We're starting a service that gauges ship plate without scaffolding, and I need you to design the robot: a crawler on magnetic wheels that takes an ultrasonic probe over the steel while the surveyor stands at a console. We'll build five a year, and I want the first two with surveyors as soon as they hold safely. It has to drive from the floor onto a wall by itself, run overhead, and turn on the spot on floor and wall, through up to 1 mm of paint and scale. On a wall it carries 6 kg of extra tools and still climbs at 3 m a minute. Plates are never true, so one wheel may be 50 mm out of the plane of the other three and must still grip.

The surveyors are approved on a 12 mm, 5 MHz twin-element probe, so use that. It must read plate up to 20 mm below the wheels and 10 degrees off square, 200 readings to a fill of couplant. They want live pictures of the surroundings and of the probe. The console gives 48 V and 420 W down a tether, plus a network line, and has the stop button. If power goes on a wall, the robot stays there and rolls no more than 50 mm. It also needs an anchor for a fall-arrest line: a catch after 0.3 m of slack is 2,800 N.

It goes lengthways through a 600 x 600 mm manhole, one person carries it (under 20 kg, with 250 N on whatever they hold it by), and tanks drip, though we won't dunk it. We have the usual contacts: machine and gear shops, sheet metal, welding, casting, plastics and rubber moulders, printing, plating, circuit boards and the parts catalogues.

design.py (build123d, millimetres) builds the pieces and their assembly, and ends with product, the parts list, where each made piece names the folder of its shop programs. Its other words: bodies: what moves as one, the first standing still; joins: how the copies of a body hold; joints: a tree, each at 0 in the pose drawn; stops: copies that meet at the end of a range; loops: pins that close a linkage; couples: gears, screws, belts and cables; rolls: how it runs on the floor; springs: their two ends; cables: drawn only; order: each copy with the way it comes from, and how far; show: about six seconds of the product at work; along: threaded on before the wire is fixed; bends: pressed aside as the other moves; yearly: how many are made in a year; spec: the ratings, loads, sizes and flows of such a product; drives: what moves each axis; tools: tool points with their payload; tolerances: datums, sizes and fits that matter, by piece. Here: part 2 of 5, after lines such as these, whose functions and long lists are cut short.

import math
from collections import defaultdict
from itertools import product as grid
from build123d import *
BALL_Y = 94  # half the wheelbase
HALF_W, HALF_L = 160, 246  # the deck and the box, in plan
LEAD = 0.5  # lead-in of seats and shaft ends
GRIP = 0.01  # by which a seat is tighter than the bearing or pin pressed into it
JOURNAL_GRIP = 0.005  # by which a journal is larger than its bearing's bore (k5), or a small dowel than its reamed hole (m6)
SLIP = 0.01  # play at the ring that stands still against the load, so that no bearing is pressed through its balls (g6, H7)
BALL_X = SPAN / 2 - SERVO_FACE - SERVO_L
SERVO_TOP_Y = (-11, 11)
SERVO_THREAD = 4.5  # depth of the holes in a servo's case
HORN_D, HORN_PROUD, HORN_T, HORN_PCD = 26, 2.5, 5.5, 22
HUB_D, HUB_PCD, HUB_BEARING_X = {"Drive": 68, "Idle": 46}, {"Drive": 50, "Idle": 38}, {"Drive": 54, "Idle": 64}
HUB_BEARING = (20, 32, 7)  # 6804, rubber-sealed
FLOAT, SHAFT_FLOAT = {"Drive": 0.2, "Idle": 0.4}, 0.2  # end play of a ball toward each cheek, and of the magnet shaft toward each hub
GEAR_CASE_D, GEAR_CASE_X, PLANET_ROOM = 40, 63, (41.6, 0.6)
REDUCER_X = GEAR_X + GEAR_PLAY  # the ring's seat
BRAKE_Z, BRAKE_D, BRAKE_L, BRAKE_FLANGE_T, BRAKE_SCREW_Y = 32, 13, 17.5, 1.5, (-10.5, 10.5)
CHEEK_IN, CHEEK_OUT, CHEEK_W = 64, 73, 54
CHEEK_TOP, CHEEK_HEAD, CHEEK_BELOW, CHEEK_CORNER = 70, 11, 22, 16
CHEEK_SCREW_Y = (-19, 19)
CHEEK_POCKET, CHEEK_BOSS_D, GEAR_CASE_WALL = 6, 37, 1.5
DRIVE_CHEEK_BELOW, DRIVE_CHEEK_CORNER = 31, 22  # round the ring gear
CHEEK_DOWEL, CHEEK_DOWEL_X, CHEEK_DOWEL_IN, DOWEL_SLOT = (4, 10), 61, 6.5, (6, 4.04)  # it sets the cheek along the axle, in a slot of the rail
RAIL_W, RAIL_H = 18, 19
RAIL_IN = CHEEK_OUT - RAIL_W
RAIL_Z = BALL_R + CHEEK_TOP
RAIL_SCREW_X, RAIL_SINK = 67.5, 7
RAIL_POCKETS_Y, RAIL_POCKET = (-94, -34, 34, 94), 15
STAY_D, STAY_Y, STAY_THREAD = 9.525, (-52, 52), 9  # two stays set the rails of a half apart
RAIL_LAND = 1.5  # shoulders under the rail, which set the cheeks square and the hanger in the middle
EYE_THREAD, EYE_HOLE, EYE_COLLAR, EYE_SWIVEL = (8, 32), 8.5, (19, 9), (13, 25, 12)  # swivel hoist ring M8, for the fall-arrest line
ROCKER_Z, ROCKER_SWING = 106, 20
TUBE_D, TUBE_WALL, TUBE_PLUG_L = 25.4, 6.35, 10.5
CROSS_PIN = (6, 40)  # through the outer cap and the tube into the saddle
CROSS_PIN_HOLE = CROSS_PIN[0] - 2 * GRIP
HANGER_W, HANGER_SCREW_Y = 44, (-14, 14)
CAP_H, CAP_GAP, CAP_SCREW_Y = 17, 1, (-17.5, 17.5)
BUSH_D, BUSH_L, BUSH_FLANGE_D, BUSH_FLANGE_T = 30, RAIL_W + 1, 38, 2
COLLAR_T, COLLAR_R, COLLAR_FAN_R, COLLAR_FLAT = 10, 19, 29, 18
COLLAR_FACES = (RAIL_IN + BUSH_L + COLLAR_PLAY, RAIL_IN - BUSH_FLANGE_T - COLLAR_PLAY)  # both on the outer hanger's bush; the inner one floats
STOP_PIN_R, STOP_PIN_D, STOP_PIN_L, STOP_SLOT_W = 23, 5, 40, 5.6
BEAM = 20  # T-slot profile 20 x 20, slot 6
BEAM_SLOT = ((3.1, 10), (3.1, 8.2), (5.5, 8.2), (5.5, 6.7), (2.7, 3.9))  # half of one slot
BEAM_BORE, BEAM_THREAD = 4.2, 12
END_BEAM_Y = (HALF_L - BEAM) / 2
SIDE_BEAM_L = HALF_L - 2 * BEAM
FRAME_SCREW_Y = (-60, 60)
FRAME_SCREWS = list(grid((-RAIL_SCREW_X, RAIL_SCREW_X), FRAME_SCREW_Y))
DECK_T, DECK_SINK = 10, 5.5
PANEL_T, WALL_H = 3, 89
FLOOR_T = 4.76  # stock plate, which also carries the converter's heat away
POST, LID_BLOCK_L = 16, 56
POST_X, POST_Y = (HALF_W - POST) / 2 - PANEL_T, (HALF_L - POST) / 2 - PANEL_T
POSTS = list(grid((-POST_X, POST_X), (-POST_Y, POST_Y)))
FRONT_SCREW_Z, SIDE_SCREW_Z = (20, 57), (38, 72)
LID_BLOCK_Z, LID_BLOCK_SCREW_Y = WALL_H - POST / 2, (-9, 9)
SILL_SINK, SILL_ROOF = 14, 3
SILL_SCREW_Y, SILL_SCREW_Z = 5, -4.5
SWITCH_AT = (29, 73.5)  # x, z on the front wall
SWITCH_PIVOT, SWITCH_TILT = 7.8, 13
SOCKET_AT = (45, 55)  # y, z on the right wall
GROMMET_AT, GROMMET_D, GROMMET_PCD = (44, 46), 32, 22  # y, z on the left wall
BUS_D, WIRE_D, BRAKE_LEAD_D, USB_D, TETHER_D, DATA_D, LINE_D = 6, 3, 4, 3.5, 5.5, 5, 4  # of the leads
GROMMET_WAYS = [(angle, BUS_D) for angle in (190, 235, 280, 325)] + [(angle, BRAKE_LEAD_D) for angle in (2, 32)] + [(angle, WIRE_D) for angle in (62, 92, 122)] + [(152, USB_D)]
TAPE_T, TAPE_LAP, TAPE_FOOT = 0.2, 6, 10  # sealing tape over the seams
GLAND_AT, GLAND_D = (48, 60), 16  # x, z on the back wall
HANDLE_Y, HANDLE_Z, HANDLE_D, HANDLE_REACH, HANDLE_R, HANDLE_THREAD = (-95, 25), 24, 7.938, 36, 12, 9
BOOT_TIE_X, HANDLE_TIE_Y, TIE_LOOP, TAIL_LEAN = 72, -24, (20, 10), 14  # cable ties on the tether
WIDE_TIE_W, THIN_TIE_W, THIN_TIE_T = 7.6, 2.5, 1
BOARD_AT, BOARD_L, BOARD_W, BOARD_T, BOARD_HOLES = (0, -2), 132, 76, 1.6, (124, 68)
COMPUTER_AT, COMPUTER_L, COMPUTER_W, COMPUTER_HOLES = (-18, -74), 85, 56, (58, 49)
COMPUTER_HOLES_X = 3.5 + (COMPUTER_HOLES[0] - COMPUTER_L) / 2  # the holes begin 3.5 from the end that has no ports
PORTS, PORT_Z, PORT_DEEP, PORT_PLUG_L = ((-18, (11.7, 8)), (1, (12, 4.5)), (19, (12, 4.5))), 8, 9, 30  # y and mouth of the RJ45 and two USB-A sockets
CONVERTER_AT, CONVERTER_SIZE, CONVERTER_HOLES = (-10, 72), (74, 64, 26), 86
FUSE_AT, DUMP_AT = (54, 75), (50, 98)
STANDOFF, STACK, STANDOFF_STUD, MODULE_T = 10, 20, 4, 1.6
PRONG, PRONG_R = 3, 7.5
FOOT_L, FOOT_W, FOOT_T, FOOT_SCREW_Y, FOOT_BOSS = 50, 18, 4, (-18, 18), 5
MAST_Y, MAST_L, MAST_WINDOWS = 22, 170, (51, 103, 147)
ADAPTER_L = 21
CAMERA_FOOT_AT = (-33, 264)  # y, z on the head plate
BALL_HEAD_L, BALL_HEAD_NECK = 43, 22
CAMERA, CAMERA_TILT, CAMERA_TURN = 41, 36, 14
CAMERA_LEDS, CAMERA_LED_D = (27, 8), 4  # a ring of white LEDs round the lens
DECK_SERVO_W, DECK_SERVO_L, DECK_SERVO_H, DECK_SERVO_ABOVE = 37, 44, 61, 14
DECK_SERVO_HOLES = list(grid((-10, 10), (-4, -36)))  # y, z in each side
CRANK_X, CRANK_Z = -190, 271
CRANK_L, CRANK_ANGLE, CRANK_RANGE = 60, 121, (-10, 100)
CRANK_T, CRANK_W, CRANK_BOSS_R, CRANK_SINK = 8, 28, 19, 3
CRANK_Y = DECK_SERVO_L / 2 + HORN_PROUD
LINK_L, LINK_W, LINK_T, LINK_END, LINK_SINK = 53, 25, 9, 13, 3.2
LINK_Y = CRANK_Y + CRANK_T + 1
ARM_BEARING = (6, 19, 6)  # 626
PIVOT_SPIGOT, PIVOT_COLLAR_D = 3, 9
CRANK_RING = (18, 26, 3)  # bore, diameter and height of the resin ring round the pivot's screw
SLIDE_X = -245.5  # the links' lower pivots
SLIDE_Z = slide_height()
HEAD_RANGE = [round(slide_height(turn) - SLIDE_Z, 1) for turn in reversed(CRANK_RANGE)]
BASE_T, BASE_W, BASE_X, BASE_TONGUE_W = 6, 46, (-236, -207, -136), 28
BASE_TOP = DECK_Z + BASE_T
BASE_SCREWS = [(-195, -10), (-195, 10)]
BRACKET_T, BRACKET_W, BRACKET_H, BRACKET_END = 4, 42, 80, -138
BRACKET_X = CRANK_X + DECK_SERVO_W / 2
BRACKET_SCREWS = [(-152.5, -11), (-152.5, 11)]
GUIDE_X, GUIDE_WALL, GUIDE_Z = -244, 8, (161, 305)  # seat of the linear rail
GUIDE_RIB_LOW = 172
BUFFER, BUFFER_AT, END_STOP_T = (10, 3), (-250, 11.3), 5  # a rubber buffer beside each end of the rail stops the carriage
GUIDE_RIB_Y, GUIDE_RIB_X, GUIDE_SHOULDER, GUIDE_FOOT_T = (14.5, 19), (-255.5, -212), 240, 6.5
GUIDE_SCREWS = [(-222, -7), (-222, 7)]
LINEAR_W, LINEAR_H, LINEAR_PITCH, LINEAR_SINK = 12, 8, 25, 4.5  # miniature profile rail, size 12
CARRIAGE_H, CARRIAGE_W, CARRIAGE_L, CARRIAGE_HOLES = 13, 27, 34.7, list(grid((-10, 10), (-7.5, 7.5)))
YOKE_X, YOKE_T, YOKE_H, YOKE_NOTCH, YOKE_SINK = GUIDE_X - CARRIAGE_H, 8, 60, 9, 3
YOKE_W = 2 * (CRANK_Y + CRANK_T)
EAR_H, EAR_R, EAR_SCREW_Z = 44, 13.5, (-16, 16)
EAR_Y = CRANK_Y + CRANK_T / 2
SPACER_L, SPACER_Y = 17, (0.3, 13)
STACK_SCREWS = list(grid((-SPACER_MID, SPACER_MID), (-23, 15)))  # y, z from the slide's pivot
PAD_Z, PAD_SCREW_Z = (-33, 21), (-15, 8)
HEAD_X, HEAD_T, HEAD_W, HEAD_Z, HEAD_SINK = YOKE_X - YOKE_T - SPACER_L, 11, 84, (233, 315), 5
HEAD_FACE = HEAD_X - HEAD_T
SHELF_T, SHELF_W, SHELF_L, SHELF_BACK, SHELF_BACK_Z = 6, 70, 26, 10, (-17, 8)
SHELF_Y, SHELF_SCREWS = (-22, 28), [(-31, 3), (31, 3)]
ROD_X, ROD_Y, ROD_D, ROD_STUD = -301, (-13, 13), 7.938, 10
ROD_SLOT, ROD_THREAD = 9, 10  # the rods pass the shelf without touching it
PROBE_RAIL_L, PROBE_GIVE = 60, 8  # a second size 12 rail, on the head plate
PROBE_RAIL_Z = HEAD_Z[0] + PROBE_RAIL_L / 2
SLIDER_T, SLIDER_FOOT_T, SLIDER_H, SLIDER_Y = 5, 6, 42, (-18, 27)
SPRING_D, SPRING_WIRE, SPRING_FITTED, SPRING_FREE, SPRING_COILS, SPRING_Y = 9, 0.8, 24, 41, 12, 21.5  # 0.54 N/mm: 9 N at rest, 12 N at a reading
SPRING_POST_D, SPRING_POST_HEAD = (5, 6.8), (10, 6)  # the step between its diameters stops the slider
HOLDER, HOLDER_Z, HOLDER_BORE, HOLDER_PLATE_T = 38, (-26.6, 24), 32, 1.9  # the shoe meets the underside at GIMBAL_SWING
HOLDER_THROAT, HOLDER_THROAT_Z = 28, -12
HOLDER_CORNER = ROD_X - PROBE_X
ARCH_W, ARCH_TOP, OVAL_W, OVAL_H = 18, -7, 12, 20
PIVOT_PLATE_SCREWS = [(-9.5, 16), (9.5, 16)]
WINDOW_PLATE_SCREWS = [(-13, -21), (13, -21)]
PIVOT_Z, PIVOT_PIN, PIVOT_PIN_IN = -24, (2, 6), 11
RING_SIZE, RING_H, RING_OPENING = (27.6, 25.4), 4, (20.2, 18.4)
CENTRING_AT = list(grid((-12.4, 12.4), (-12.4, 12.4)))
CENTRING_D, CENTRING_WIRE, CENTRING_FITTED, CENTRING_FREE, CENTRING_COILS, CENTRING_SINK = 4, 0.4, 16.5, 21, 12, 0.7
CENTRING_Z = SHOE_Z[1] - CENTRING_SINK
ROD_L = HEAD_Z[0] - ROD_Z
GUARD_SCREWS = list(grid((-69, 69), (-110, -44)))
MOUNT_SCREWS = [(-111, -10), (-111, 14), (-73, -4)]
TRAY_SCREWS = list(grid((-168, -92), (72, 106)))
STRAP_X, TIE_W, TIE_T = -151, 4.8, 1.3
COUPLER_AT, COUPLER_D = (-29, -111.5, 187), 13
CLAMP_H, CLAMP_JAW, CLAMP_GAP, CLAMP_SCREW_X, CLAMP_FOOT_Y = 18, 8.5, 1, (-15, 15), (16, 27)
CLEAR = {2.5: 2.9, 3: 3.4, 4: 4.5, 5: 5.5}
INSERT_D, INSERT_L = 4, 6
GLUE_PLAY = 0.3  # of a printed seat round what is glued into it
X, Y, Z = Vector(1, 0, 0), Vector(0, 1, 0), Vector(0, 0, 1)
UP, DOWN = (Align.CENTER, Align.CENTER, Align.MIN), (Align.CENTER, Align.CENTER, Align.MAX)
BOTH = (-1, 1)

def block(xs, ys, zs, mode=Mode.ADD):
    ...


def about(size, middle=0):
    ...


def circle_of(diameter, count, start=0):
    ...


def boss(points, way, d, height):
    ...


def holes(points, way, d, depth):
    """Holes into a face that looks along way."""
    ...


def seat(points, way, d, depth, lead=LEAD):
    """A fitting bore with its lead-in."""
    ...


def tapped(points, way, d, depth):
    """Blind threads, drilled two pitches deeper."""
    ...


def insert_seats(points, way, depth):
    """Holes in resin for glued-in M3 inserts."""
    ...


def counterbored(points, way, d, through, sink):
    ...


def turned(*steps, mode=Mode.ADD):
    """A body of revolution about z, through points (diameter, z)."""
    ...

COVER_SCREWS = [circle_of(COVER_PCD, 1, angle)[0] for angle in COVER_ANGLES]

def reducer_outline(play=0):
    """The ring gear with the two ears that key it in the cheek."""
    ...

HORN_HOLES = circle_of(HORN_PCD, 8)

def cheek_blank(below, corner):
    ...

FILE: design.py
def make_cheek():
    with BuildPart() as cheek:
        add(cheek_blank(CHEEK_BELOW, CHEEK_CORNER))
        with BuildSketch(Plane.YZ.offset(CHEEK_IN)):  # lightening pocket
            with Locations((0, 35)):
                RectangleRounded(36, 24, 6)
        extrude(amount=CHEEK_POCKET, mode=Mode.SUBTRACT)
        seat([(CHEEK_IN, 0, 0)], -X, HUB_BEARING[1] + SLIP, HUB_BEARING[2] + FLOAT["Idle"])
        holes([(CHEEK_OUT, 0, 0)], X, HUB_BEARING[1] - 3, CHEEK_OUT - CHEEK_IN)
    return cheek.part


BRAKE_SCREWS = [(y, BRAKE_Z) for y in BRAKE_SCREW_Y]


def make_drive_cheek():
    """It carries the hub's bearing in a boss, the reducer behind that, and the brake above them"""
    face = HUB_BEARING_X["Drive"]
    with BuildPart() as cheek:
        add(cheek_blank(DRIVE_CHEEK_BELOW, DRIVE_CHEEK_CORNER))
        boss([(CHEEK_IN, 0, 0)], -X, GEAR_CASE_D + 2 * GEAR_CASE_WALL, CHEEK_IN - GEAR_CASE_X + GEAR_CASE_WALL)
        boss([(CHEEK_IN, 0, 0)], -X, CHEEK_BOSS_D, CHEEK_IN - face)
        seat([(face, 0, 0)], -X, HUB_BEARING[1] + SLIP, HUB_BEARING[2] + FLOAT["Drive"])
        holes([(face, 0, 0)], -X, HUB_BEARING[1] - 3, CHEEK_OUT - face)
        holes([(CHEEK_OUT, 0, 0)], X, GEAR_CASE_D, CHEEK_OUT - GEAR_CASE_X)
        with BuildSketch(Plane.YZ.offset(REDUCER_X)):
            add(reducer_outline(0.03))
        extrude(amount=CHEEK_OUT - REDUCER_X, mode=Mode.SUBTRACT)
        holes([(REDUCER_X, 0, 0)], X, *PLANET_ROOM)
        seat([(CHEEK_OUT, 0, BRAKE_Z)], X, BRAKE_D + 0.1, CHEEK_OUT - CHEEK_IN)
        holes([(CHEEK_OUT, *p) for p in COVER_SCREWS + BRAKE_SCREWS], X, 2.5, CHEEK_OUT - CHEEK_IN)
    return cheek.part


RAIL_SCREWS_Y = [s * BALL_Y + y for s, y in grid(BOTH, CHEEK_SCREW_Y)] + list(HANGER_SCREW_Y)


def make_rail():
    with BuildPart() as rail:
        block((RAIL_IN, CHEEK_OUT), about(2 * BALL_Y + CHEEK_W), (0, RAIL_H))
        for s in BOTH:
            block((RAIL_IN, CHEEK_OUT), (s * (HANGER_W / 2 + 0.1), s * (BALL_Y - CHEEK_W / 2)), (-RAIL_LAND, 0))
        holes([(CHEEK_OUT, 0, RAIL_H / 2)], X, EYE_HOLE, RAIL_W)
        holes([(CHEEK_OUT, y, RAIL_H / 2) for y in STAY_Y], X, CLEAR[4], RAIL_W)
        with BuildSketch():
            with Locations(*[(CHEEK_DOWEL_X, s * BALL_Y) for s in BOTH]):
                SlotOverall(*DOWEL_SLOT, rotation=90)
        extrude(amount=RAIL_H, mode=Mode.SUBTRACT)
        with BuildSketch(Plane.XY.offset(RAIL_H)):  # lightening pockets
            with Locations(*[(CHEEK_IN, y) for y in RAIL_POCKETS_Y]):
                SlotOverall(25, 13, rotation=90)
        extrude(amount=-RAIL_POCKET, mode=Mode.SUBTRACT)
        counterbored([(RAIL_SCREW_X, y, RAIL_H) for y in RAIL_SCREWS_Y], Z, 5, RAIL_H, RAIL_SINK)
        tapped([(RAIL_SCREW_X, y, RAIL_H) for y in FRAME_SCREW_Y], Z, 5, 14)
    return rail.part


def make_rail_stay():
    with BuildPart() as stay:
        Cylinder(STAY_D / 2, 2 * RAIL_IN)
        for s in BOTH:
            tapped([(0, 0, s * RAIL_IN)], Z * s, 4, STAY_THREAD)
    return stay.part


HANGER_TOP = RAIL_Z - ROCKER_Z


def make_hanger():
    with BuildPart() as hanger:
        with BuildSketch(Plane.YZ.offset(RAIL_IN)):
            Circle(HANGER_W / 2)
            Rectangle(HANGER_W, HANGER_TOP, align=(Align.CENTER, Align.MIN))
        extrude(amount=RAIL_W)
        seat([(RAIL_IN, 0, 0)], -X, BUSH_D, RAIL_W)
        seat([(RAIL_IN, 0, STOP_PIN_R)], -X, STOP_PIN_D - 2 * GRIP, RAIL_W, 0.3)
        tapped([(RAIL_SCREW_X, y, HANGER_TOP) for y in HANGER_SCREW_Y], Z, 5, 10)
    return hanger.part


def make_saddle(pinned=False):
    with BuildPart() as saddle:
        block((RAIL_IN, CHEEK_OUT), about(HANGER_W), (CAP_GAP / 2, HANGER_TOP))
        holes([(RAIL_IN, 0, 0)], -X, TUBE_D, RAIL_W)
        tapped([(RAIL_SCREW_X, y, HANGER_TOP) for y in HANGER_SCREW_Y], Z, 5, 10)
        tapped([(CHEEK_IN, y, CAP_GAP / 2) for y in CAP_SCREW_Y], -Z, 4, 9.5)
        if pinned:
            holes([(CHEEK_IN, 0, HANGER_TOP)], Z, CROSS_PIN_HOLE, HANGER_TOP)
    return saddle.part


def make_saddle_cap(pinned=False):
    with BuildPart() as cap:
        block((RAIL_IN, CHEEK_OUT), about(HANGER_W), (-CAP_H, -CAP_GAP / 2))
        holes([(RAIL_IN, 0, 0)], -X, TUBE_D, RAIL_W)
        holes([(CHEEK_IN, y, -CAP_H) for y in CAP_SCREW_Y], -Z, CLEAR[4], CAP_H)
        if pinned:
            holes([(CHEEK_IN, 0, -CAP_H)], -Z, CROSS_PIN_HOLE, CAP_H)
    return cap.part


def make_rocker_bush():
    bore, outside = TUBE_D + 0.2, BUSH_D + 0.08
    with BuildPart() as bush:
        turned((bore + 2 * LEAD, -BUSH_FLANGE_T), (BUSH_FLANGE_D, -BUSH_FLANGE_T), (BUSH_FLANGE_D, 0), (outside, 0), (outside, BUSH_L - LEAD), (outside - 2 * LEAD, BUSH_L),
               (bore + 2 * LEAD, BUSH_L), (bore, BUSH_L - LEAD), (bore, LEAD - BUSH_FLANGE_T))
    return bush.part


def make_rocker_collar():
    sweep_angle = ROCKER_SWING - math.degrees((STOP_SLOT_W - STOP_PIN_D) / 2 / STOP_PIN_R)
    with BuildPart() as collar:
        with BuildSketch() as outline:
            Circle(COLLAR_R)
            with Locations(Rot(0, 0, 90)):
                SlotArc(Edge.make_circle(STOP_PIN_R, start_angle=-sweep_angle, end_angle=sweep_angle), 2 * (COLLAR_FAN_R - STOP_PIN_R))
            fillet(outline.vertices().filter_by(lambda v: v.Y > 0 and abs(math.hypot(v.X, v.Y) - COLLAR_R) < 0.01), 4)
            with Locations(Rot(0, 0, 90)):
                SlotArc(Edge.make_circle(STOP_PIN_R, start_angle=-sweep_angle, end_angle=sweep_angle), STOP_SLOT_W, mode=Mode.SUBTRACT)
        extrude(amount=COLLAR_T)
        block(about(2 * COLLAR_R), (-COLLAR_R - 1, -COLLAR_FLAT), (0, COLLAR_T), Mode.SUBTRACT)
        seat([(0, 0, COLLAR_T)], Z, TUBE_D + 0.15, COLLAR_T)
        holes([(0, -COLLAR_FLAT, COLLAR_T / 2)], -Y, 5, COLLAR_FLAT / 2)
    return collar.part


TUBE_X = (-BALL_X - COLLAR_FACES[0] - COLLAR_T / 2 - 3 - TUBE_PLUG_L, BALL_X + CHEEK_IN + CROSS_PIN[0] / 2 + 1 + TUBE_PLUG_L)  # the plugs end short of the collar's screw and the pin
COLLAR_SCREWS_X = [s * COLLAR_T / 2 - face - BALL_X for s, face in zip(BOTH, COLLAR_FACES)]


def make_cross_tube():
    with BuildPart() as tube:
        with BuildSketch(Plane.YZ.offset(TUBE_X[0])):
            Circle(TUBE_D / 2)
            Circle(TUBE_D / 2 - TUBE_WALL, mode=Mode.SUBTRACT)
        extrude(amount=TUBE_X[1] - TUBE_X[0])
        holes([(x, 0, -TUBE_D / 2) for x in COLLAR_SCREWS_X], -Z, 5.1, TUBE_D / 2)  # the collars' screws key into these
        holes([(BALL_X + CHEEK_IN, 0, -TUBE_D / 2)], -Z, CROSS_PIN_HOLE, TUBE_D)
    return tube.part


def make_tube_plug():
    """A ribbed plug that keeps rust out of the cross tube; its head lies on z = 0."""
    bore = TUBE_D - 2 * TUBE_WALL
    ribs = [point for z in (-9, -6, -3) for point in ((bore - 3, z - 1.5), (bore + 0.08, z - 0.5), (bore + 0.08, z), (bore - 3, z))]
    with BuildPart() as plug:
        turned((0, 0), (bore - 6, 0), (bore - 6, -TUBE_PLUG_L), *ribs, (bore - 3, 0), (bore + 5, 0), (bore + 5, 1), (bore + 3, 2), (0, 2))
    return plug.part


def beam_outline():
    side = [(BEAM / 2, BEAM / 2 - 1), (BEAM / 2 - 1, BEAM / 2), *BEAM_SLOT, *[(-x, y) for x, y in reversed(BEAM_SLOT)]]
    return [(x * c - y * s, x * s + y * c) for c, s in ((1, 0), (0, 1), (-1, 0), (0, -1)) for x, y in side]


def beam(length):
    with BuildSketch() as section:
        Polygon(*beam_outline(), align=None)
        Circle(BEAM_BORE / 2, mode=Mode.SUBTRACT)
    extrude(section.sketch, length / 2, both=True)


def make_side_beam():
    with BuildPart() as bar:
        beam(SIDE_BEAM_L)
        for s in BOTH:
            holes([(0, 0, s * SIDE_BEAM_L / 2)], Z * s, 5, BEAM_THREAD)
        holes([(0, BEAM / 2, y) for y in FRAME_SCREW_Y], Y, CLEAR[5], BEAM)
    return bar.part


def make_end_beam():
    with BuildPart() as bar:
        beam(HALF_W)
        holes([(0, BEAM / 2, s * RAIL_SCREW_X) for s in BOTH], Y, CLEAR[5], BEAM)
    return bar.part


DECK_THREADS = GUARD_SCREWS + [(x + BALL_X, y) for x, y in BASE_SCREWS + BRACKET_SCREWS + MOUNT_SCREWS + TRAY_SCREWS]


def make_deck():
    with BuildPart() as deck:
        Box(HALF_W, HALF_L, DECK_T, align=UP)
        counterbored([(*p, DECK_T) for p in FRAME_SCREWS], Z, 5, DECK_T, DECK_SINK)
        holes([(*p, DECK_T) for p in DECK_THREADS], Z, 4, DECK_T)
        tapped([(HALF_W / 2, COUPLER_AT[1] + y, DECK_T / 2) for y in CLAMP_FOOT_Y], X, 3, 8)
    return deck.part


# ======== Control box ========
def make_sill():
    with BuildPart() as sill:
        Box(HALF_W, BEAM, BEAM, align=DOWN)
        with BuildSketch(Plane.XY.offset(-BEAM)):  # hollow from below
            SlotOverall(2 * POST_X - BEAM, BEAM - 5)
        extrude(amount=BEAM - SILL_ROOF, mode=Mode.SUBTRACT)
        counterbored([(s * POST_X, POST_Y - END_BEAM_Y, -BEAM) for s in BOTH], -Z, 4, BEAM, SILL_SINK)
        for s in BOTH:
            tapped([(s * HALF_W / 2, SILL_SCREW_Y, SILL_SCREW_Z)], X * s, 4, 6.5)
    return sill.part


def hole_grid(middle, pitches):
    return [(middle[0] + i * pitches[0] / 2, middle[1] + j * pitches[1] / 2) for i, j in grid(BOTH, BOTH)]


BOARD_SCREWS, COMPUTER_SCREWS = hole_grid(BOARD_AT, BOARD_HOLES), hole_grid((COMPUTER_AT[0] + COMPUTER_HOLES_X, COMPUTER_AT[1]), COMPUTER_HOLES)
CONVERTER_SCREWS = [(CONVERTER_AT[0] + s * CONVERTER_HOLES / 2, CONVERTER_AT[1]) for s in BOTH]
FLOOR_THREADS = {2.5: COMPUTER_SCREWS, 3: [*BOARD_SCREWS, *CONVERTER_SCREWS, FUSE_AT, DUMP_AT]}


def make_box_floor():
    with BuildPart() as floor:
        Box(HALF_W, HALF_L, FLOOR_T, align=UP)  # the walls stand on it
        holes([(*p, FLOOR_T) for p in FRAME_SCREWS], Z, CLEAR[5], FLOOR_T)
        holes([(*p, FLOOR_T) for p in POSTS], Z, CLEAR[4], FLOOR_T)
        for d, points in FLOOR_THREADS.items():
            holes([(*p, FLOOR_T) for p in points], Z, d, FLOOR_T)
    return floor.part


def make_corner_post():
    with BuildPart() as post:
        block(about(POST), about(POST), (FLOOR_T, WALL_H))
        holes([(0, POST / 2, z) for z in FRONT_SCREW_Z], Y, 4, POST)
        holes([(POST / 2, 0, z) for z in SIDE_SCREW_Z], X, 4, POST)
        tapped([(0, 0, WALL_H)], Z, 4, 8)
        tapped([(0, 0, FLOOR_T)], -Z, 4, 7.5)
    return post.part


def make_lid_block():
    with BuildPart() as bar:
        Box(POST, LID_BLOCK_L, POST)
        holes([(0, y, POST / 2) for y in (0, *FOOT_SCREW_Y)], Z, 4, POST)
        holes([(POST / 2, y, 0) for y in LID_BLOCK_SCREW_Y], X, 4, POST)
    return bar.part


FRONT_SCREWS = list(grid((-POST_X, POST_X), FRONT_SCREW_Z))
SIDE_SCREWS = list(grid((-POST_Y, POST_Y), SIDE_SCREW_Z))
LEFT_SCREWS = SIDE_SCREWS + [(MAST_Y + y, LID_BLOCK_Z) for y in LID_BLOCK_SCREW_Y]
RIGHT_SCREWS = SIDE_SCREWS + [(y, LID_BLOCK_Z) for y in LID_BLOCK_SCREW_Y]
HANDLE_SCREWS = [(y, HANDLE_Z) for y in HANDLE_Y]
LID_SCREWS = [*POSTS, (POST_X, 0)]
MAST_SCREWS = [(-POST_X, MAST_Y + y) for y in FOOT_SCREW_Y]


def panel(xs, ys, screws, opening=None):
    with BuildPart() as plate:
        block(xs, ys, (0, PANEL_T))
        holes([(*p, PANEL_T) for p in screws], Z, CLEAR[4], PANEL_T)
        if opening:
            holes([(*opening[0], PANEL_T)], Z, opening[1], PANEL_T)
    return plate.part


def make_front_panel():
    return panel(about(HALF_W), (FLOOR_T, WALL_H), FRONT_SCREWS, (SWITCH_AT, 12.2))


def make_back_panel():
    return panel(about(HALF_W), (FLOOR_T, WALL_H), FRONT_SCREWS, (GLAND_AT, GLAND_D + 0.2))


def make_left_panel():
    return panel(about(HALF_L - 2 * PANEL_T), (FLOOR_T, WALL_H), LEFT_SCREWS, (GROMMET_AT, GROMMET_D))


def make_right_panel():
    """Aluminium, since the handle and the tether pull on it."""
    return panel(about(HALF_L - 2 * PANEL_T), (FLOOR_T, WALL_H), RIGHT_SCREWS + HANDLE_SCREWS, (SOCKET_AT, 20.2))


def make_lid():
    return panel(about(HALF_W), about(HALF_L), LID_SCREWS + MAST_SCREWS)


LID_TOP = WALL_H + PANEL_T


def make_seam_tape():
    """Strips over every seam of the box: round the floor, up the corners and over the lid's edge."""
    field = (TAPE_FOOT, LID_TOP - TAPE_LAP)
    with BuildPart() as tape:
        Box(HALF_W + 2 * TAPE_T, HALF_L + 2 * TAPE_T, LID_TOP + TAPE_T, align=UP)
        Box(HALF_W, HALF_L, LID_TOP, align=UP, mode=Mode.SUBTRACT)
        block(about(HALF_W - 2 * TAPE_LAP), about(HALF_L + 2), field, Mode.SUBTRACT)
        block(about(HALF_W + 2), about(HALF_L - 2 * TAPE_LAP), field, Mode.SUBTRACT)
        block(about(HALF_W - 2 * TAPE_LAP), about(HALF_L - 2 * TAPE_LAP), (LID_TOP, LID_TOP + 1), Mode.SUBTRACT)
        block(about(FOOT_W + 2, -POST_X), about(FOOT_L + 2, MAST_Y), (LID_TOP, LID_TOP + 1), Mode.SUBTRACT)  # the mast's foot
    return tape.part


def make_handle():
    length = HANDLE_Y[1] - HANDLE_Y[0]
    with BuildPart() as handle:
        with BuildLine() as path:
            FilletPolyline((0, 0), (HANDLE_REACH, 0), (HANDLE_REACH, length), (0, length), radius=HANDLE_R)
        with BuildSketch(Plane.YZ):
            Circle(HANDLE_D / 2)
        sweep(path=path.wire())
        tapped([(0, 0, 0), (0, length, 0)], -X, 4, HANDLE_THREAD)
    return handle.part


def make_bus_board():
    with BuildPart() as board:
        Box(BOARD_L, BOARD_W, BOARD_T, align=UP)
        holes([(*p, BOARD_T) for p in hole_grid((0, 0), BOARD_HOLES)], Z, 3.2, BOARD_T)
    return board.part


def module_board():
    Box(COMPUTER_L, COMPUTER_W, MODULE_T, align=UP)
    holes([(*p, MODULE_T) for p in hole_grid((COMPUTER_HOLES_X, 0), COMPUTER_HOLES)], Z, 2.75, MODULE_T)


PORT_FACE = COMPUTER_L / 2 + 2


def make_computer():
    with BuildPart() as computer:
        module_board()
        for y, (wide, high) in PORTS:
            block((PORT_FACE - 17, PORT_FACE), about(wide + 3, y), (MODULE_T, 15))
            block((PORT_FACE - PORT_DEEP, PORT_FACE), about(wide, y), about(high, PORT_Z), Mode.SUBTRACT)
        block(about(15, -8), about(15), (MODULE_T, 9))  # processor with its sink
        block(about(50, COMPUTER_HOLES_X), about(5, COMPUTER_HOLES[1] / 2), (MODULE_T, 10))  # header
    return computer.part


def make_port_plug(mouth):
    with BuildPart() as plug:
        Box(mouth[0] + 3, mouth[1] + 3, PORT_PLUG_L - 8, align=UP)
        fillet(plug.edges().filter_by(Axis.Z), 2)
        Box(*mouth, PORT_DEEP, align=DOWN)
        boss([(0, 0, PORT_PLUG_L - 8)], Z, 6.5, 8)
    return plug.part


DUMP_T, DUMP_LEGS = 3, [(s * 2.54, -17) for s in BOTH]


def make_dump_resistor():  # TO-220
    with BuildPart() as resistor:
        block(about(10.4), (-12, 4), (0, DUMP_T))
        for x, y in DUMP_LEGS:
            block(about(0.8, x), (y, -12), (DUMP_T - 1, DUMP_T - 0.4))
        holes([(0, 0, DUMP_T)], Z, 3.2, DUMP_T)
    return resistor.part


def make_gauge():
    with BuildPart() as gauge:
        module_board()
        block(about(48), about(38), (MODULE_T, 9))  # screened pulser and receiver
        boss([(36, y, MODULE_T) for y in (-6, 6)], Z, 7, 9)  # probe sockets
    return gauge.part


def make_converter():
    length, wide, high = CONVERTER_SIZE
    with BuildPart() as converter:
        Box(length, wide, high, align=UP)
        with BuildSketch():
            SlotOverall(CONVERTER_HOLES + 10, 14)
        extrude(amount=3)
        with Locations((0, 0, high)), GridLocations(7, 0, 10, 1):
            Box(4, wide, 6, align=DOWN, mode=Mode.SUBTRACT)
        holes([(s * CONVERTER_HOLES / 2, 0, 3) for s in BOTH], Z, CLEAR[3], 3)
    return converter.part


def make_fuse_holder():
    with BuildPart() as holder:
        block(about(12), (-30, -6), (0, 22))
        fillet(holder.edges().group_by(Axis.Z)[-1], 2)
        block(about(10), (-6, 5), (0, 3))
        holes([(0, 0, 3)], Z, CLEAR[3], 3)
    return holder.part


def make_switch():
    with BuildPart() as switch:
        Box(29, 19, 20, align=DOWN)
        with Locations(*[(x, y, -20) for x, y in grid((-9.5, 0), (-5.25, 5.25))]):
            Box(0.8, 6.3, 8, align=DOWN)  # terminals
        turned((0, 0), (12, 0), (12, 11.2), (10.4, 12), (8.8, 12), (8.8, 3), (0, 3))
    return switch.part

def make_switch_lever():
    with BuildPart() as lever:
        with Locations(Location((0, 0, SWITCH_PIVOT), (0, -SWITCH_TILT, 0))):
            Sphere(4.3)
            Cone(2, 3, 18.7, align=UP)
            with Locations((0, 0, 18.7)):
                Sphere(3.1)
    return lever.part


def make_switch_washer():
    with BuildPart() as washer:
        turned((12.2, 0), (22, 0), (21, 1), (12.2, 1))
    return washer.part


POLES = circle_of(11, 8)


def make_tether_socket():
    with BuildPart() as socket:
        turned((0, -8.5), (20, -8.5), (20, -2.5), (24, -2.5), (24, 0), (20, 0), (20, 13), (17, 13), (17, 1), (0, 1))
        boss([(*p, -8.5) for p in POLES], -Z, 2, 5)  # solder cups
    return socket.part


PLUG_L, PLUG_TURN, BOOT_L, BOOT_D, BOOT_RIBS_L = 59, 25, 26, 14, 6
BOOT_WAYS = ((3, TETHER_D), (-3.25, DATA_D))  # a hole for each lead, off the axis


def make_tether_plug():
    with BuildPart() as plug:
        turned((0, 1), (16.8, 1), (16.8, 13), (20, 13), (20, 6), (22, 6), (22, 14), (19, 15), (19, 29), (21.5, 29), (21.5, 46), (17, 48), (17, PLUG_L), (BOOT_D, PLUG_L),
               (BOOT_D, 48), (0, 48))
        block(about(26), about(6), (PLUG_L - 10, PLUG_L - 1))  # cable clamp with its two screws
        holes([(0, 0, PLUG_L)], Z, BOOT_D, PLUG_L - 48)
        boss([(s * 10, 3, PLUG_L - 5.5) for s in BOTH], Y, 5.5, 3)
        with BuildSketch(*[Plane((s * 10, 6, PLUG_L - 5.5), z_dir=Y) for s in BOTH]):
            RegularPolygon(1.25, 6, major_radius=False)
        extrude(amount=-1.8, mode=Mode.SUBTRACT)
    return plug.part


def make_plug_boot():
    with BuildPart() as boot:
        turned((0, 48), (BOOT_D, 48), (BOOT_D, PLUG_L + BOOT_L - 8), (BOOT_D - 1, PLUG_L + BOOT_L), (0, PLUG_L + BOOT_L))
        boss([(0, BOOT_WAYS[0][0], PLUG_L + BOOT_L)], Z, TETHER_D + 0.6, BOOT_RIBS_L)
        boss([(0, BOOT_WAYS[0][0], PLUG_L + BOOT_L + z) for z in range(1, BOOT_RIBS_L, 2)], Z, TETHER_D + 1.8, 1)  # ribbed bend relief
        for y, d in BOOT_WAYS:
            holes([(0, y, PLUG_L + BOOT_L + BOOT_RIBS_L)], Z, d, PLUG_L + BOOT_L)
    return boot.part


GROMMET_HOLES = [(circle_of(GROMMET_PCD, 1, angle)[0], d) for angle, d in GROMMET_WAYS] + [((0, 0), USB_D)]


def make_grommet():
    """It is slit to each of its holes, and the wall's hole squeezes it shut on the leads."""
    lip = GROMMET_D + 4
    with BuildPart() as grommet:
        turned((0, -PANEL_T - 3), (lip, -PANEL_T - 3), (lip, -PANEL_T), (GROMMET_D, -PANEL_T), (GROMMET_D, 0), (lip, 0), (lip, 3), (0, 3))
        fillet(grommet.edges().group_by(Axis.Z)[0] + grommet.edges().group_by(Axis.Z)[-1], 0.8)
        for p, d in GROMMET_HOLES:
            holes([(*p, 3)], Z, d, PANEL_T + 6)
    return grommet.part


def make_gland():
    """Its halves close round the probe's lead, whose plugs pass the wall's hole and the nut first."""
    with BuildPart() as gland:
        with BuildSketch():
            RegularPolygon(11, 6, major_radius=False)
        extrude(amount=5)
        turned((0, -9), (GLAND_D, -9), (GLAND_D, 5), (20, 5), (20, 12), (16, 15), (0, 15))
        holes([(0, 0, 15)], Z, 4.5, 24)
    return gland.part


def make_cable_tie(loop, tail, wide=TIE_W):
    """A strap closed round a stadium of size loop, with its head at +x and its tail beyond it."""
    thick, head = (TIE_T, 6) if wide >= TIE_W else (THIN_TIE_T, 4)
    with BuildPart() as tie:
        with BuildSketch():
            for grow, mode in ((2 * thick, Mode.ADD), (0, Mode.SUBTRACT)):
                RectangleRounded(loop[0] + grow, loop[1] + grow, (min(loop) + grow) / 2 - 0.01, mode=mode)
        extrude(amount=wide / 2, both=True)
        block(about(head, (loop[0] + head) / 2 + 0.3), about(head), about(wide + head / 2))
        if tail:
            with Locations(Location((loop[0] / 2 + head - 1, 0, 0), (0, -TAIL_LEAN, 0))):
                Box(tail, thick, wide, align=(Align.MIN, Align.CENTER, Align.CENTER))
    return tie.part


def make_lead_sleeve():
    """It covers the place where the probe's twin lead forks."""
    with BuildPart() as sleeve:
        turned((4.6, 0), (8, 0), (8, 10), (6, 14), (4.6, 14))
    return sleeve.part


def make_bus_plug():
    """A mated pair of housings in the harness."""
    with BuildPart() as plug:
        Box(17, 11, 14, align=DOWN)
        Box(15, 9, 12, align=UP)
        with Locations((0, 5.5, 0)):
            Box(5, 3, 14)  # latch
        with Locations((0, 0, 8)), GridLocations(4, 0, 3, 1):
            Box(1, 9, 4, align=UP, mode=Mode.SUBTRACT)
        holes([(0, 0, 12)], Z, BUS_D + 0.5, 26)
    return plug.part


def make_plug_wrap():
    """Two layers of self-fusing tape round a mated pair, drawn in on its lead."""
    with BuildPart() as wrap:
        block(about(19), (-6.5, 8), (-15, 13))
        block(about(17), (-5.5, 7), (-14, 12), Mode.SUBTRACT)
        holes([(0, 0, 13)], Z, BUS_D + 0.5, 28)
    return wrap.part


# ======== Cameras and their arms; each hinge's axis is x ========
def prongs(height, count, toward, nut_boss=FOOT_BOSS):
    """The fingers of an action-camera hinge at z = height, rooted on the side toward (1 or -1)."""
    with BuildSketch(*[Plane.YZ.offset((2 * k - count + 0.5) * PRONG) for k in range(count)]) as fingers:
        with Locations((0, height)):
            Circle(PRONG_R)
            Rectangle(2 * PRONG_R, PRONG_R + 1, align=(Align.CENTER, Align.MIN if toward > 0 else Align.MAX))
    extrude(fingers.sketch, PRONG)
    block(about(5 * PRONG), about(2 * PRONG_R), (height + toward * (PRONG_R + 1), height + toward * (PRONG_R + 4)))
    if count == 3 and nut_boss:
        boss([(2.5 * PRONG, 0, height)], X, 12, nut_boss)
    holes([(2.5 * PRONG + FOOT_BOSS, 0, height)], X, 5.2, 5 * PRONG + FOOT_BOSS)


def make_camera_foot(pivot, nut_boss):
    with BuildPart() as foot:
        with BuildSketch():
            SlotOverall(FOOT_L, FOOT_W, rotation=90)
        extrude(amount=FOOT_T)
        block(about(5 * PRONG), about(2 * PRONG_R), (0, pivot - PRONG_R - 2))
        prongs(pivot, 3, -1, nut_boss)
        holes([(0, y, FOOT_T) for y in FOOT_SCREW_Y], Z, CLEAR[4], FOOT_T)
    return foot.part


def arm_window(reach):
    with BuildSketch() as window:
        Polygon(*[(s * x, s * z) for s in BOTH for x, z in ((0, -reach), (6.5, 6.5 - reach), (6.5, reach - 6.5))], align=None)
        fillet(window.vertices(), 2.5)
    return window.sketch


def make_camera_arm(length, windows):
    """A windowed extension arm, waisted between its windows."""
    root = PRONG_R + 2
    with BuildPart() as arm:
        with BuildSketch(Plane.XZ) as web:
            with Locations((0, length / 2)):
                Rectangle(5 * PRONG, length - 2 * root)
            for z in windows:
                reach = min(22, z - root, length - root - z)
                Polygon(*[(s * x, z + s * dz) for s in BOTH for x, dz in ((7.5, -reach), (10.5, 6 - reach), (10.5, reach - 6), (7.5, reach))], align=None)
                with Locations((0, z)):
                    add(arm_window(min(17, reach - 1)), mode=Mode.SUBTRACT)
        extrude(amount=3.5, both=True)
        prongs(0, 2, 1)
        prongs(length, 3, -1)
    return arm.part


TRIPOD_D, TRIPOD_STUD = 6.35, 5  # 1/4-20 UNC


def make_tripod_adapter():
    with BuildPart() as adapter:
        prongs(0, 2, 1)
        turned((0, PRONG_R + 3), (18, PRONG_R + 3), (24, ADAPTER_L - 5), (24, ADAPTER_L), (TRIPOD_D, ADAPTER_L), (TRIPOD_D, ADAPTER_L + TRIPOD_STUD), (0, ADAPTER_L + TRIPOD_STUD))
    return adapter.part


def make_ball_head():
    """A short clamp arm that hangs along +z from its hinge, with a locking knob."""
    with BuildPart() as head:
        with BuildSketch(Plane.YZ) as side:
            Polygon((-9, 9), (9, 9), (7, 24), (11, BALL_HEAD_L - 6), (9, BALL_HEAD_L - 1), (-9, BALL_HEAD_L - 1), (-11, BALL_HEAD_L - 6), (-7, 24), align=None)
            fillet(side.vertices(), 2)
        extrude(amount=11, both=True)
        prongs(0, 2, 1)
        boss([(-11, 0, 24)], -X, 7, 2)  # head of the clamp bolt
        boss([(11, 0, 24)], X, 7, 14)
        boss([(25, 0, 24)], X, 19, 14)  # knob
        fillet(head.edges().group_by(Axis.X)[-1], 3)
        with Locations((0, 0, BALL_HEAD_L)):
            Sphere(8, mode=Mode.SUBTRACT)
    return head.part


def make_ball_head_plate():
    with BuildPart() as plate:
        Sphere(8)
        turned((0, 5), (8, 5), (8, 11), (24, 11), (26, 12), (26, 17), (22, 18), (22, BALL_HEAD_NECK), (TRIPOD_D, BALL_HEAD_NECK), (TRIPOD_D, BALL_HEAD_NECK + TRIPOD_STUD),
               (0, BALL_HEAD_NECK + TRIPOD_STUD))
        with Locations((0, 0, 14.5)), PolarLocations(13, 30):  # knurl
            Box(1, 1, 7, rotation=(0, 0, 45), mode=Mode.SUBTRACT)
    return plate.part


def make_probe_camera():
    """Its tripod socket is at z = 0 and it looks along -y."""
    with BuildPart() as camera:
        Box(CAMERA, CAMERA, CAMERA, align=UP)
        chamfer(camera.edges(), 1)
        holes([(0, 0, 0)], -Z, TRIPOD_D, TRIPOD_STUD + 1.5)
        seat([(0, -CAMERA / 2, CAMERA / 2)], -Y, 16, 2, 1)  # lens
        holes([(x, -CAMERA / 2, CAMERA / 2 + z) for x, z in circle_of(*CAMERA_LEDS)], -Y, CAMERA_LED_D, 1)
    return camera.part


# ======== Probe arm ========
def deck_servo_threads():
    return [((s * DECK_SERVO_W / 2, y, z), X * s) for s, (y, z) in grid(BOTH, DECK_SERVO_HOLES)]


def make_deck_servo(idler):
    """Its axis is y, with the horn at -y; the back carries an idler or a round cover."""
    face, low = DECK_SERVO_L / 2, DECK_SERVO_ABOVE - DECK_SERVO_H
    with BuildPart() as case:
        block(about(DECK_SERVO_W), (-face, face), (low, DECK_SERVO_ABOVE))
        chamfer(case.edges().filter_by(Axis.Y), 2)
        with BuildSketch(*[Plane.XZ.offset(y) for y in (-13, 13)]):  # seams of the case
            with Locations((0, low + DECK_SERVO_H / 2)):
                Rectangle(DECK_SERVO_W + 1, DECK_SERVO_H + 1)
                RectangleRounded(DECK_SERVO_W - 0.6, DECK_SERVO_H - 0.6, 4, mode=Mode.SUBTRACT)
        extrude(amount=0.3, mode=Mode.SUBTRACT)
        for s in BOTH:
            corners = [(x, s * face, z) for x, z in grid(about(DECK_SERVO_W - 8), (low + 4, DECK_SERVO_ABOVE - 3.5))]
            holes(corners, Y * s, 4.2, 1.5)  # case screws
            boss([(x, s * (face - 1.5), z) for x, _, z in corners], Y * s, 3.4, 1.2)
            if s < 0 or idler:
                holes([(0, s * face, 0)], Y * s, HORN_D + 0.2, HORN_T - HORN_PROUD + 0.1)
            else:
                holes([(0, face, 0)], Y, 20, 0.6)
                holes([(0, face, 0)], Y, 7, 3)
                block(about(DECK_SERVO_W), (face - 0.3, face), about(0.4, -7), Mode.SUBTRACT)
        block(about(9), (face - 4, face), (DECK_SERVO_ABOVE - 0.6, DECK_SERVO_ABOVE), Mode.SUBTRACT)  # lamp window
        holes([(x, -10, DECK_SERVO_ABOVE) for x in SERVO_TOP_Y], Z, 2.5, 3)
        for point, way in deck_servo_threads():
            holes([point], way, 2.5, SERVO_THREAD)
    return case.part


def make_arm_base():
    with BuildPart() as base:
        with BuildSketch() as outline:
            Polygon(*[(x, s * w / 2) for s in BOTH for x, w in ((BASE_X[0], BASE_TONGUE_W), (BASE_X[1], BASE_TONGUE_W), (BASE_X[1], BASE_W), (BASE_X[2], BASE_W))[::-s]],
                    align=None)
            fillet(outline.vertices().filter_by(lambda v: v.X == BASE_X[1] and abs(v.Y) < BASE_W / 2 - 1), 4)
        extrude(amount=BASE_T, dir=Z)
        holes([(*p, BASE_T) for p in BASE_SCREWS + BRACKET_SCREWS], Z, CLEAR[4], BASE_T)
        holes([(*p, BASE_T) for p in GUIDE_SCREWS], Z, 4, BASE_T)
    return base.part


def make_servo_bracket():
    with BuildPart() as bracket:
        block((0, BRACKET_T), about(BRACKET_W), (0, BRACKET_H))
        block((0, BRACKET_END - BRACKET_X), about(BRACKET_W), (0, BRACKET_T))
        holes([(BRACKET_T, y, CRANK_Z + z - BASE_TOP) for y, z in DECK_SERVO_HOLES], X, CLEAR[2.5], BRACKET_T)
        holes([(x - BRACKET_X, y, BRACKET_T) for x, y in BRACKET_SCREWS], Z, CLEAR[4], BRACKET_T)
    return bracket.part


def make_crank():
    with BuildPart() as crank:
        with BuildSketch() as outline:
            Circle(CRANK_BOSS_R)
            SlotCenterPoint((CRANK_L / 2, 0), (CRANK_L, 0), CRANK_W)
            fillet(outline.vertices().filter_by(lambda v: 0 < v.X < CRANK_BOSS_R and abs(v.Y) > 1), 6)
        extrude(amount=CRANK_T)
        holes([(0, 0, CRANK_T)], Z, 10, CRANK_T)
        counterbored([(*p, CRANK_T) for p in HORN_HOLES], Z, 2.5, CRANK_T, CRANK_SINK)
        seat([(CRANK_L, 0, 0)], -Z, ARM_BEARING[1] - GRIP, ARM_BEARING[2])
        holes([(CRANK_L, 0, 0)], -Z, ARM_BEARING[1] - 4, CRANK_T)
    return crank.part


def make_crank_ring():
    bore, outside, high = CRANK_RING
    with BuildPart() as ring:
        turned((bore, 0), (outside, 0), (outside, high), (bore, high))
        fillet(ring.edges().group_by(Axis.Z)[-1], 0.8)
    return ring.part


def make_link():
    with BuildPart() as link:
        block((-LINK_END, LINK_L + LINK_END), about(LINK_W), (0, LINK_T))
        counterbored([(x, 0, LINK_T) for x in (0, LINK_L)], Z, 3, LINK_T, LINK_SINK)
        seat([(x, 0, 0) for x in (0, LINK_L)], -Z, ARM_BEARING[0], PIVOT_SPIGOT, 0.3)
    return link.part


PIVOT_COLLAR = LINK_Y - CRANK_Y - ARM_BEARING[2]


def make_pivot_pin():
    """z = 0 is the link's inner face."""
    d, end, spigot = ARM_BEARING[0] + JOURNAL_GRIP, 0.1 - PIVOT_COLLAR - ARM_BEARING[2], PIVOT_SPIGOT - 0.3
    with BuildPart() as pin:
        turned((3, end), (d - 0.6, end), (d, end + 0.3), (d, -PIVOT_COLLAR), (PIVOT_COLLAR_D, -PIVOT_COLLAR), (PIVOT_COLLAR_D, 0), (d - 0.04, 0), (d - 0.04, spigot - 0.3),
               (d - 0.6, spigot), (3, spigot))
    return pin.part


def rail_holes(length, middle=0):
    count = (length - 10) // LINEAR_PITCH + 1
    return [middle + LINEAR_PITCH * (k - (count - 1) / 2) for k in range(count)]


GUIDE_L = GUIDE_Z[1] - GUIDE_Z[0]
LINEAR_SCREWS_Z = [z for z in rail_holes(GUIDE_L, sum(GUIDE_Z) / 2) if abs(z - SLIDE_Z) > CARRIAGE_L / 2]
PROBE_RAIL_SCREWS_Z = rail_holes(PROBE_RAIL_L, PROBE_RAIL_Z)[::2]


END_STOP_Z = [SLIDE_Z + travel + s * (CARRIAGE_L / 2 + BUFFER[1]) for s, travel in zip(BOTH, HEAD_RANGE)]


def make_guide_post():
    back, low, (front, rear) = GUIDE_X + GUIDE_WALL, GUIDE_RIB_LOW, GUIDE_RIB_X
    foot, top = END_STOP_Z[0] - END_STOP_T, END_STOP_Z[1] + END_STOP_T
    with BuildPart() as post:
        with BuildSketch(*[Plane.XZ.offset(y) for y in (GUIDE_RIB_Y[0], -GUIDE_RIB_Y[1])]):
            with BuildLine():
                Polyline((back, top), (front, top), (front, low), (rear, low), (rear, GUIDE_SHOULDER))
                RadiusArc((rear, GUIDE_SHOULDER), (back, top), -110)
            make_face()
            with Locations((back + 11, GUIDE_SHOULDER - 14)):
                SlotOverall(42, 12, rotation=90, mode=Mode.SUBTRACT)
        extrude(amount=GUIDE_RIB_Y[1] - GUIDE_RIB_Y[0])
        block((GUIDE_X, back), about(2 * GUIDE_RIB_Y[0]), (low, top))
        block((front, back), about(2 * GUIDE_RIB_Y[0]), (END_STOP_Z[1], top))  # upper stop
        block((GUIDE_X, back), (-LINEAR_W / 2, GUIDE_RIB_Y[1]), (END_STOP_Z[0], low))  # web and far rib go on down to the lower stop
        block((front, back), GUIDE_RIB_Y, (foot, low))
        block((front, back), (LINEAR_W / 2 - 1, GUIDE_RIB_Y[1]), (foot, END_STOP_Z[0]))
        for s, z in zip(BOTH, END_STOP_Z):
            holes([(*BUFFER_AT, z)], Z * s, BUFFER[0] + 1, BUFFER[1] + 2)
        block((back, rear), about(2 * GUIDE_RIB_Y[0]), (BASE_TOP, BASE_TOP + GUIDE_FOOT_T))
        insert_seats([(GUIDE_X, 0, z) for z in LINEAR_SCREWS_Z], -X, GUIDE_WALL)
        holes([(*p, BASE_TOP + GUIDE_FOOT_T) for p in GUIDE_SCREWS], Z, CLEAR[4], GUIDE_FOOT_T)
    return post.part


def linear_section(length, play):
    """The rail's section about z, its seat on x = 0 and its head toward -x."""
    w, waist = LINEAR_W / 2 + play, LINEAR_W / 2 - 1 + play
    half = [(0, w), (-3.6, w), (-4.6, waist), (-5.4, waist), (-6.4, w), (-LINEAR_H - play, w)]
    with BuildSketch() as section:
        Polygon(*half, *[(x, -y) for x, y in reversed(half)], align=None)
    extrude(section.sketch, length / 2, both=True, mode=Mode.SUBTRACT if play else Mode.ADD)


def make_linear_rail(length):
    with BuildPart() as rail:
        linear_section(length, 0)
        counterbored([(-LINEAR_H, 0, z) for z in rail_holes(length)], -X, 3, LINEAR_H, LINEAR_SINK)
    return rail.part


def make_carriage():
    with BuildPart() as carriage:
        block((-CARRIAGE_H, -3), about(CARRIAGE_W), about(21.7))
        block((0.5 - CARRIAGE_H, -3), about(CARRIAGE_W - 0.8), about(CARRIAGE_L))
        linear_section(CARRIAGE_L, 0.05)
        holes([(-CARRIAGE_H, *p) for p in CARRIAGE_HOLES], -X, 3, 3.5)
    return carriage.part


EAR_SCREWS = list(grid((-EAR_Y, EAR_Y), EAR_SCREW_Z))


def make_yoke():
    with BuildPart() as yoke:
        with BuildSketch(Plane.YZ):
            Rectangle(YOKE_W, YOKE_H)
            with Locations((0, YOKE_H / 2)):
                RectangleRounded(2 * SPACER_Y[1], 2 * YOKE_NOTCH, 4, mode=Mode.SUBTRACT)
        extrude(amount=-YOKE_T)
        counterbored([(-YOKE_T, *p) for p in CARRIAGE_HOLES + EAR_SCREWS], -X, 3, YOKE_T, YOKE_SINK)
        holes([(-YOKE_T, *p) for p in STACK_SCREWS], -X, 4, YOKE_T)
    return yoke.part


def make_ear():
    root = YOKE_X - SLIDE_X
    with BuildPart() as ear:
        with BuildSketch() as outline:
            Polygon((root, -EAR_H / 2), (2, -EAR_H / 2), (EAR_R, -6), (EAR_R, 6), (2, EAR_H / 2), (root, EAR_H / 2), align=None)
            fillet(outline.vertices().filter_by(lambda v: v.X > 0), 6)
        extrude(amount=CRANK_T)
        seat([(0, 0, 0)], -Z, ARM_BEARING[1] + GLUE_PLAY, ARM_BEARING[2])
        holes([(0, 0, 0)], -Z, ARM_BEARING[1] - 4, CRANK_T)
        insert_seats([(root, y, CRANK_T / 2) for y in EAR_SCREW_Z], -X, INSERT_L + 2.5)
    return ear.part


def make_head_spacer():
    wide = SPACER_Y[1] - SPACER_Y[0]
    with BuildPart() as spacer:
        Box(SPACER_L, wide, YOKE_H)
        holes([(SPACER_L / 2, 0, z) for y, z in STACK_SCREWS if y > 0], X, CLEAR[4], SPACER_L)
        holes([(0, wide / 2, z) for z in PAD_SCREW_Z], Y, 3, wide)
    return spacer.part


PAD_T = YOKE_W / 2 - SPACER_Y[1]


def make_head_pad():
    with BuildPart() as pad:
        block(about(SPACER_L - 0.4), about(PAD_T), PAD_Z)
        fillet(pad.edges().filter_by(Axis.Y).group_by(Axis.Z)[-1].sort_by(Axis.X)[-1], 4)
        holes([(0, PAD_T / 2, z) for z in PAD_SCREW_Z], Y, CLEAR[3], PAD_T)
    return pad.part


def make_head_plate():
    """Its origin is the middle of the lower edge of its back."""
    with BuildPart() as plate:
        block((-HEAD_T, 0), about(HEAD_W), (0, HEAD_Z[1] - HEAD_Z[0]))
        chamfer(plate.edges().filter_by(Axis.X).group_by(Axis.Z)[-1], 3)
        counterbored([(-HEAD_T, y, SLIDE_Z + z - HEAD_Z[0]) for y, z in STACK_SCREWS], -X, 4, HEAD_T, HEAD_SINK)
        holes([(-HEAD_T, CAMERA_FOOT_AT[0], CAMERA_FOOT_AT[1] + z - HEAD_Z[0]) for z in FOOT_SCREW_Y], -X, 4, HEAD_T)
        holes([(-HEAD_T, 0, z - HEAD_Z[0]) for z in PROBE_RAIL_SCREWS_Z], -X, 3, HEAD_T)
        holes([(-HEAD_T, *p) for p in SHELF_SCREWS], -X, CLEAR[3], HEAD_T)
    return plate.part


def make_rod_shelf():
    with BuildPart() as shelf:
        block((-SHELF_L, 0), SHELF_Y, (-SHELF_T, 0))
        block((0, SHELF_BACK), about(SHELF_W), SHELF_BACK_Z)
        with BuildSketch():
            for y in ROD_Y:
                SlotCenterPoint((-SHELF_L, y), (ROD_X - HEAD_X, y), ROD_SLOT)
        extrude(amount=-SHELF_T, mode=Mode.SUBTRACT)
        holes([(ROD_X - HEAD_X, SPRING_Y, 0)], Z, 4, SHELF_T)
        holes([(0, *p) for p in SHELF_SCREWS], -X, 3, SHELF_BACK)
    return shelf.part


def make_rod_slider():
    """An angle on the probe's carriage; the rods hang from its foot, which rests on the shelf. x = 0 is the head plate's face."""
    back, rod = -CARRIAGE_H - SLIDER_T, ROD_X - HEAD_FACE
    with BuildPart() as slider:
        with BuildSketch():
            with Locations((back, SLIDER_Y[0])):
                Rectangle(-back - 1, SLIDER_Y[1] - SLIDER_Y[0], align=Align.MIN)
            RectangleRounded(2 * LINEAR_H + 4, LINEAR_W + 3, 3.5, mode=Mode.SUBTRACT)
        extrude(amount=SLIDER_FOOT_T)
        block((back, -CARRIAGE_H), about(CARRIAGE_W), (0, SLIDER_H))
        fillet(slider.edges().filter_by(Axis.X).filter_by(lambda e: abs(e.center().Z - SLIDER_FOOT_T) < 0.01 and abs(abs(e.center().Y) - CARRIAGE_W / 2) < 0.01), 3.5)
        holes([(back, y, PROBE_RAIL_L / 2 + z) for y, z in CARRIAGE_HOLES], -X, CLEAR[3], SLIDER_T)
        holes([(rod, y, 0) for y in ROD_Y], -Z, CLEAR[4], SLIDER_FOOT_T)
        holes([(rod, SPRING_Y, 0)], -Z, SPRING_POST_D[0] + 0.8, SLIDER_FOOT_T)
    return slider.part


def stud(length):
    """An M4 stud below z = 0, with its relief."""
    turned((0, 0), (3, 0), (3, -1.3), (4, -1.3), (4, LEAD - length), (3, -length), (0, -length))


def make_probe_rod():
    with BuildPart() as rod:
        Cylinder(ROD_D / 2, ROD_L, align=UP)
        chamfer(rod.edges().group_by(Axis.Z)[-1], LEAD)
        stud(ROD_STUD)
        tapped([(0, 0, ROD_L)], Z, 4, ROD_THREAD)
    return rod.part


SPRING_TOP = SLIDER_FOOT_T + SPRING_FITTED


def make_spring_post():
    (neck, guide), (head, high), step = SPRING_POST_D, SPRING_POST_HEAD, SLIDER_FOOT_T + PROBE_GIVE
    with BuildPart() as post:
        turned((0, 0), (neck, 0), (neck, step), (guide, step), (guide, SPRING_TOP), (head, SPRING_TOP), (head, SPRING_TOP + high - LEAD), (head - 2 * LEAD, SPRING_TOP + high),
               (0, SPRING_TOP + high))
        stud(SHELF_T)
        holes([(head / 2, 0, SPRING_TOP + high / 2)], X, 3, head)  # for a tommy bar
    return post.part


# ======== Probe holder ========
HOLDER_CORNERS = list(grid((-HOLDER_CORNER, HOLDER_CORNER), ROD_Y))


def make_holder_frame():
    low, top = HOLDER_Z
    with BuildPart() as frame:
        block(about(HOLDER), about(HOLDER), HOLDER_Z)
        holes([(0, 0, top)], Z, HOLDER_BORE, top - HOLDER_THROAT_Z)
        holes([(0, 0, top)], Z, HOLDER_THROAT, top - low)
        seat([(*p, low) for p in CENTRING_AT], -Z, CENTRING_D + 0.8, CENTRING_Z + CENTRING_FITTED - low)
        with BuildSketch(Plane.XZ):
            with Locations((0, low)):
                SlotOverall(2 * (ARCH_TOP - low), ARCH_W, rotation=90)
        extrude(amount=HOLDER, both=True, mode=Mode.SUBTRACT)
        with BuildSketch(Plane.YZ):
            SlotOverall(OVAL_H, OVAL_W, rotation=90)
        extrude(amount=HOLDER, both=True, mode=Mode.SUBTRACT)
        for x, y in HOLDER_CORNERS:
            tapped([(x, y, top)], Z, *((4, 9.5) if x > 0 else (2.5, 5)))
        for s in BOTH:
            holes([(0, s * HOLDER / 2, 0)], Y * s, 3, 4)
            holes([(x, s * HOLDER / 2, z) for x, z in PIVOT_PLATE_SCREWS], Y * s, 2.5, 8)
            holes([(s * HOLDER / 2, y, z) for y, z in WINDOW_PLATE_SCREWS], X * s, 3, HOLDER / 2 - CENTRING_AT[-1][0])
            holes([(s * HOLDER / 2, 0, PIVOT_Z)], X * s, PIVOT_PIN[0], HOLDER / 4)
    return frame.part


def make_holder_top():
    with BuildPart() as plate:
        with BuildSketch():
            RectangleRounded(HOLDER + 2, HOLDER, 2)
            Circle(13.5, mode=Mode.SUBTRACT)
        extrude(amount=HOLDER_PLATE_T)
        for x, y in HOLDER_CORNERS:
            holes([(x, y, 0)], -Z, CLEAR[4 if x > 0 else 2.5], HOLDER_PLATE_T)
    return plate.part


def make_pivot_plate():
    with BuildPart() as plate:
        with BuildSketch():
            with Locations((0, 8)):
                RectangleRounded(30, 26, 1.5)
        extrude(amount=HOLDER_PLATE_T)
        holes([(0, 0, 0)], -Z, CLEAR[3], HOLDER_PLATE_T)
        holes([(*p, 0) for p in PIVOT_PLATE_SCREWS], -Z, CLEAR[2.5], HOLDER_PLATE_T)
    return plate.part


def make_window_plate():
    with BuildPart() as plate:
        with BuildSketch() as outline:
            with Locations((0, -5)):
                Rectangle(HOLDER - 2, 42)
            fillet(outline.vertices().group_by(Axis.Y)[-1], 14)
            SlotOverall(OVAL_H, OVAL_W, rotation=90, mode=Mode.SUBTRACT)
        extrude(amount=HOLDER_PLATE_T)
        holes([(*p, 0) for p in WINDOW_PLATE_SCREWS], -Z, CLEAR[3], HOLDER_PLATE_T)
    return plate.part


def make_gimbal_ring():
    with BuildPart() as ring:
        with BuildSketch():
            SlotOverall(*RING_SIZE)
            SlotOverall(*RING_OPENING, mode=Mode.SUBTRACT)
        extrude(amount=RING_H / 2, both=True)
        for way in (X, Y):
            holes([way * RING_SIZE[0] / 2], way, PIVOT_PIN[0] + 0.05, RING_SIZE[0])
    return ring.part
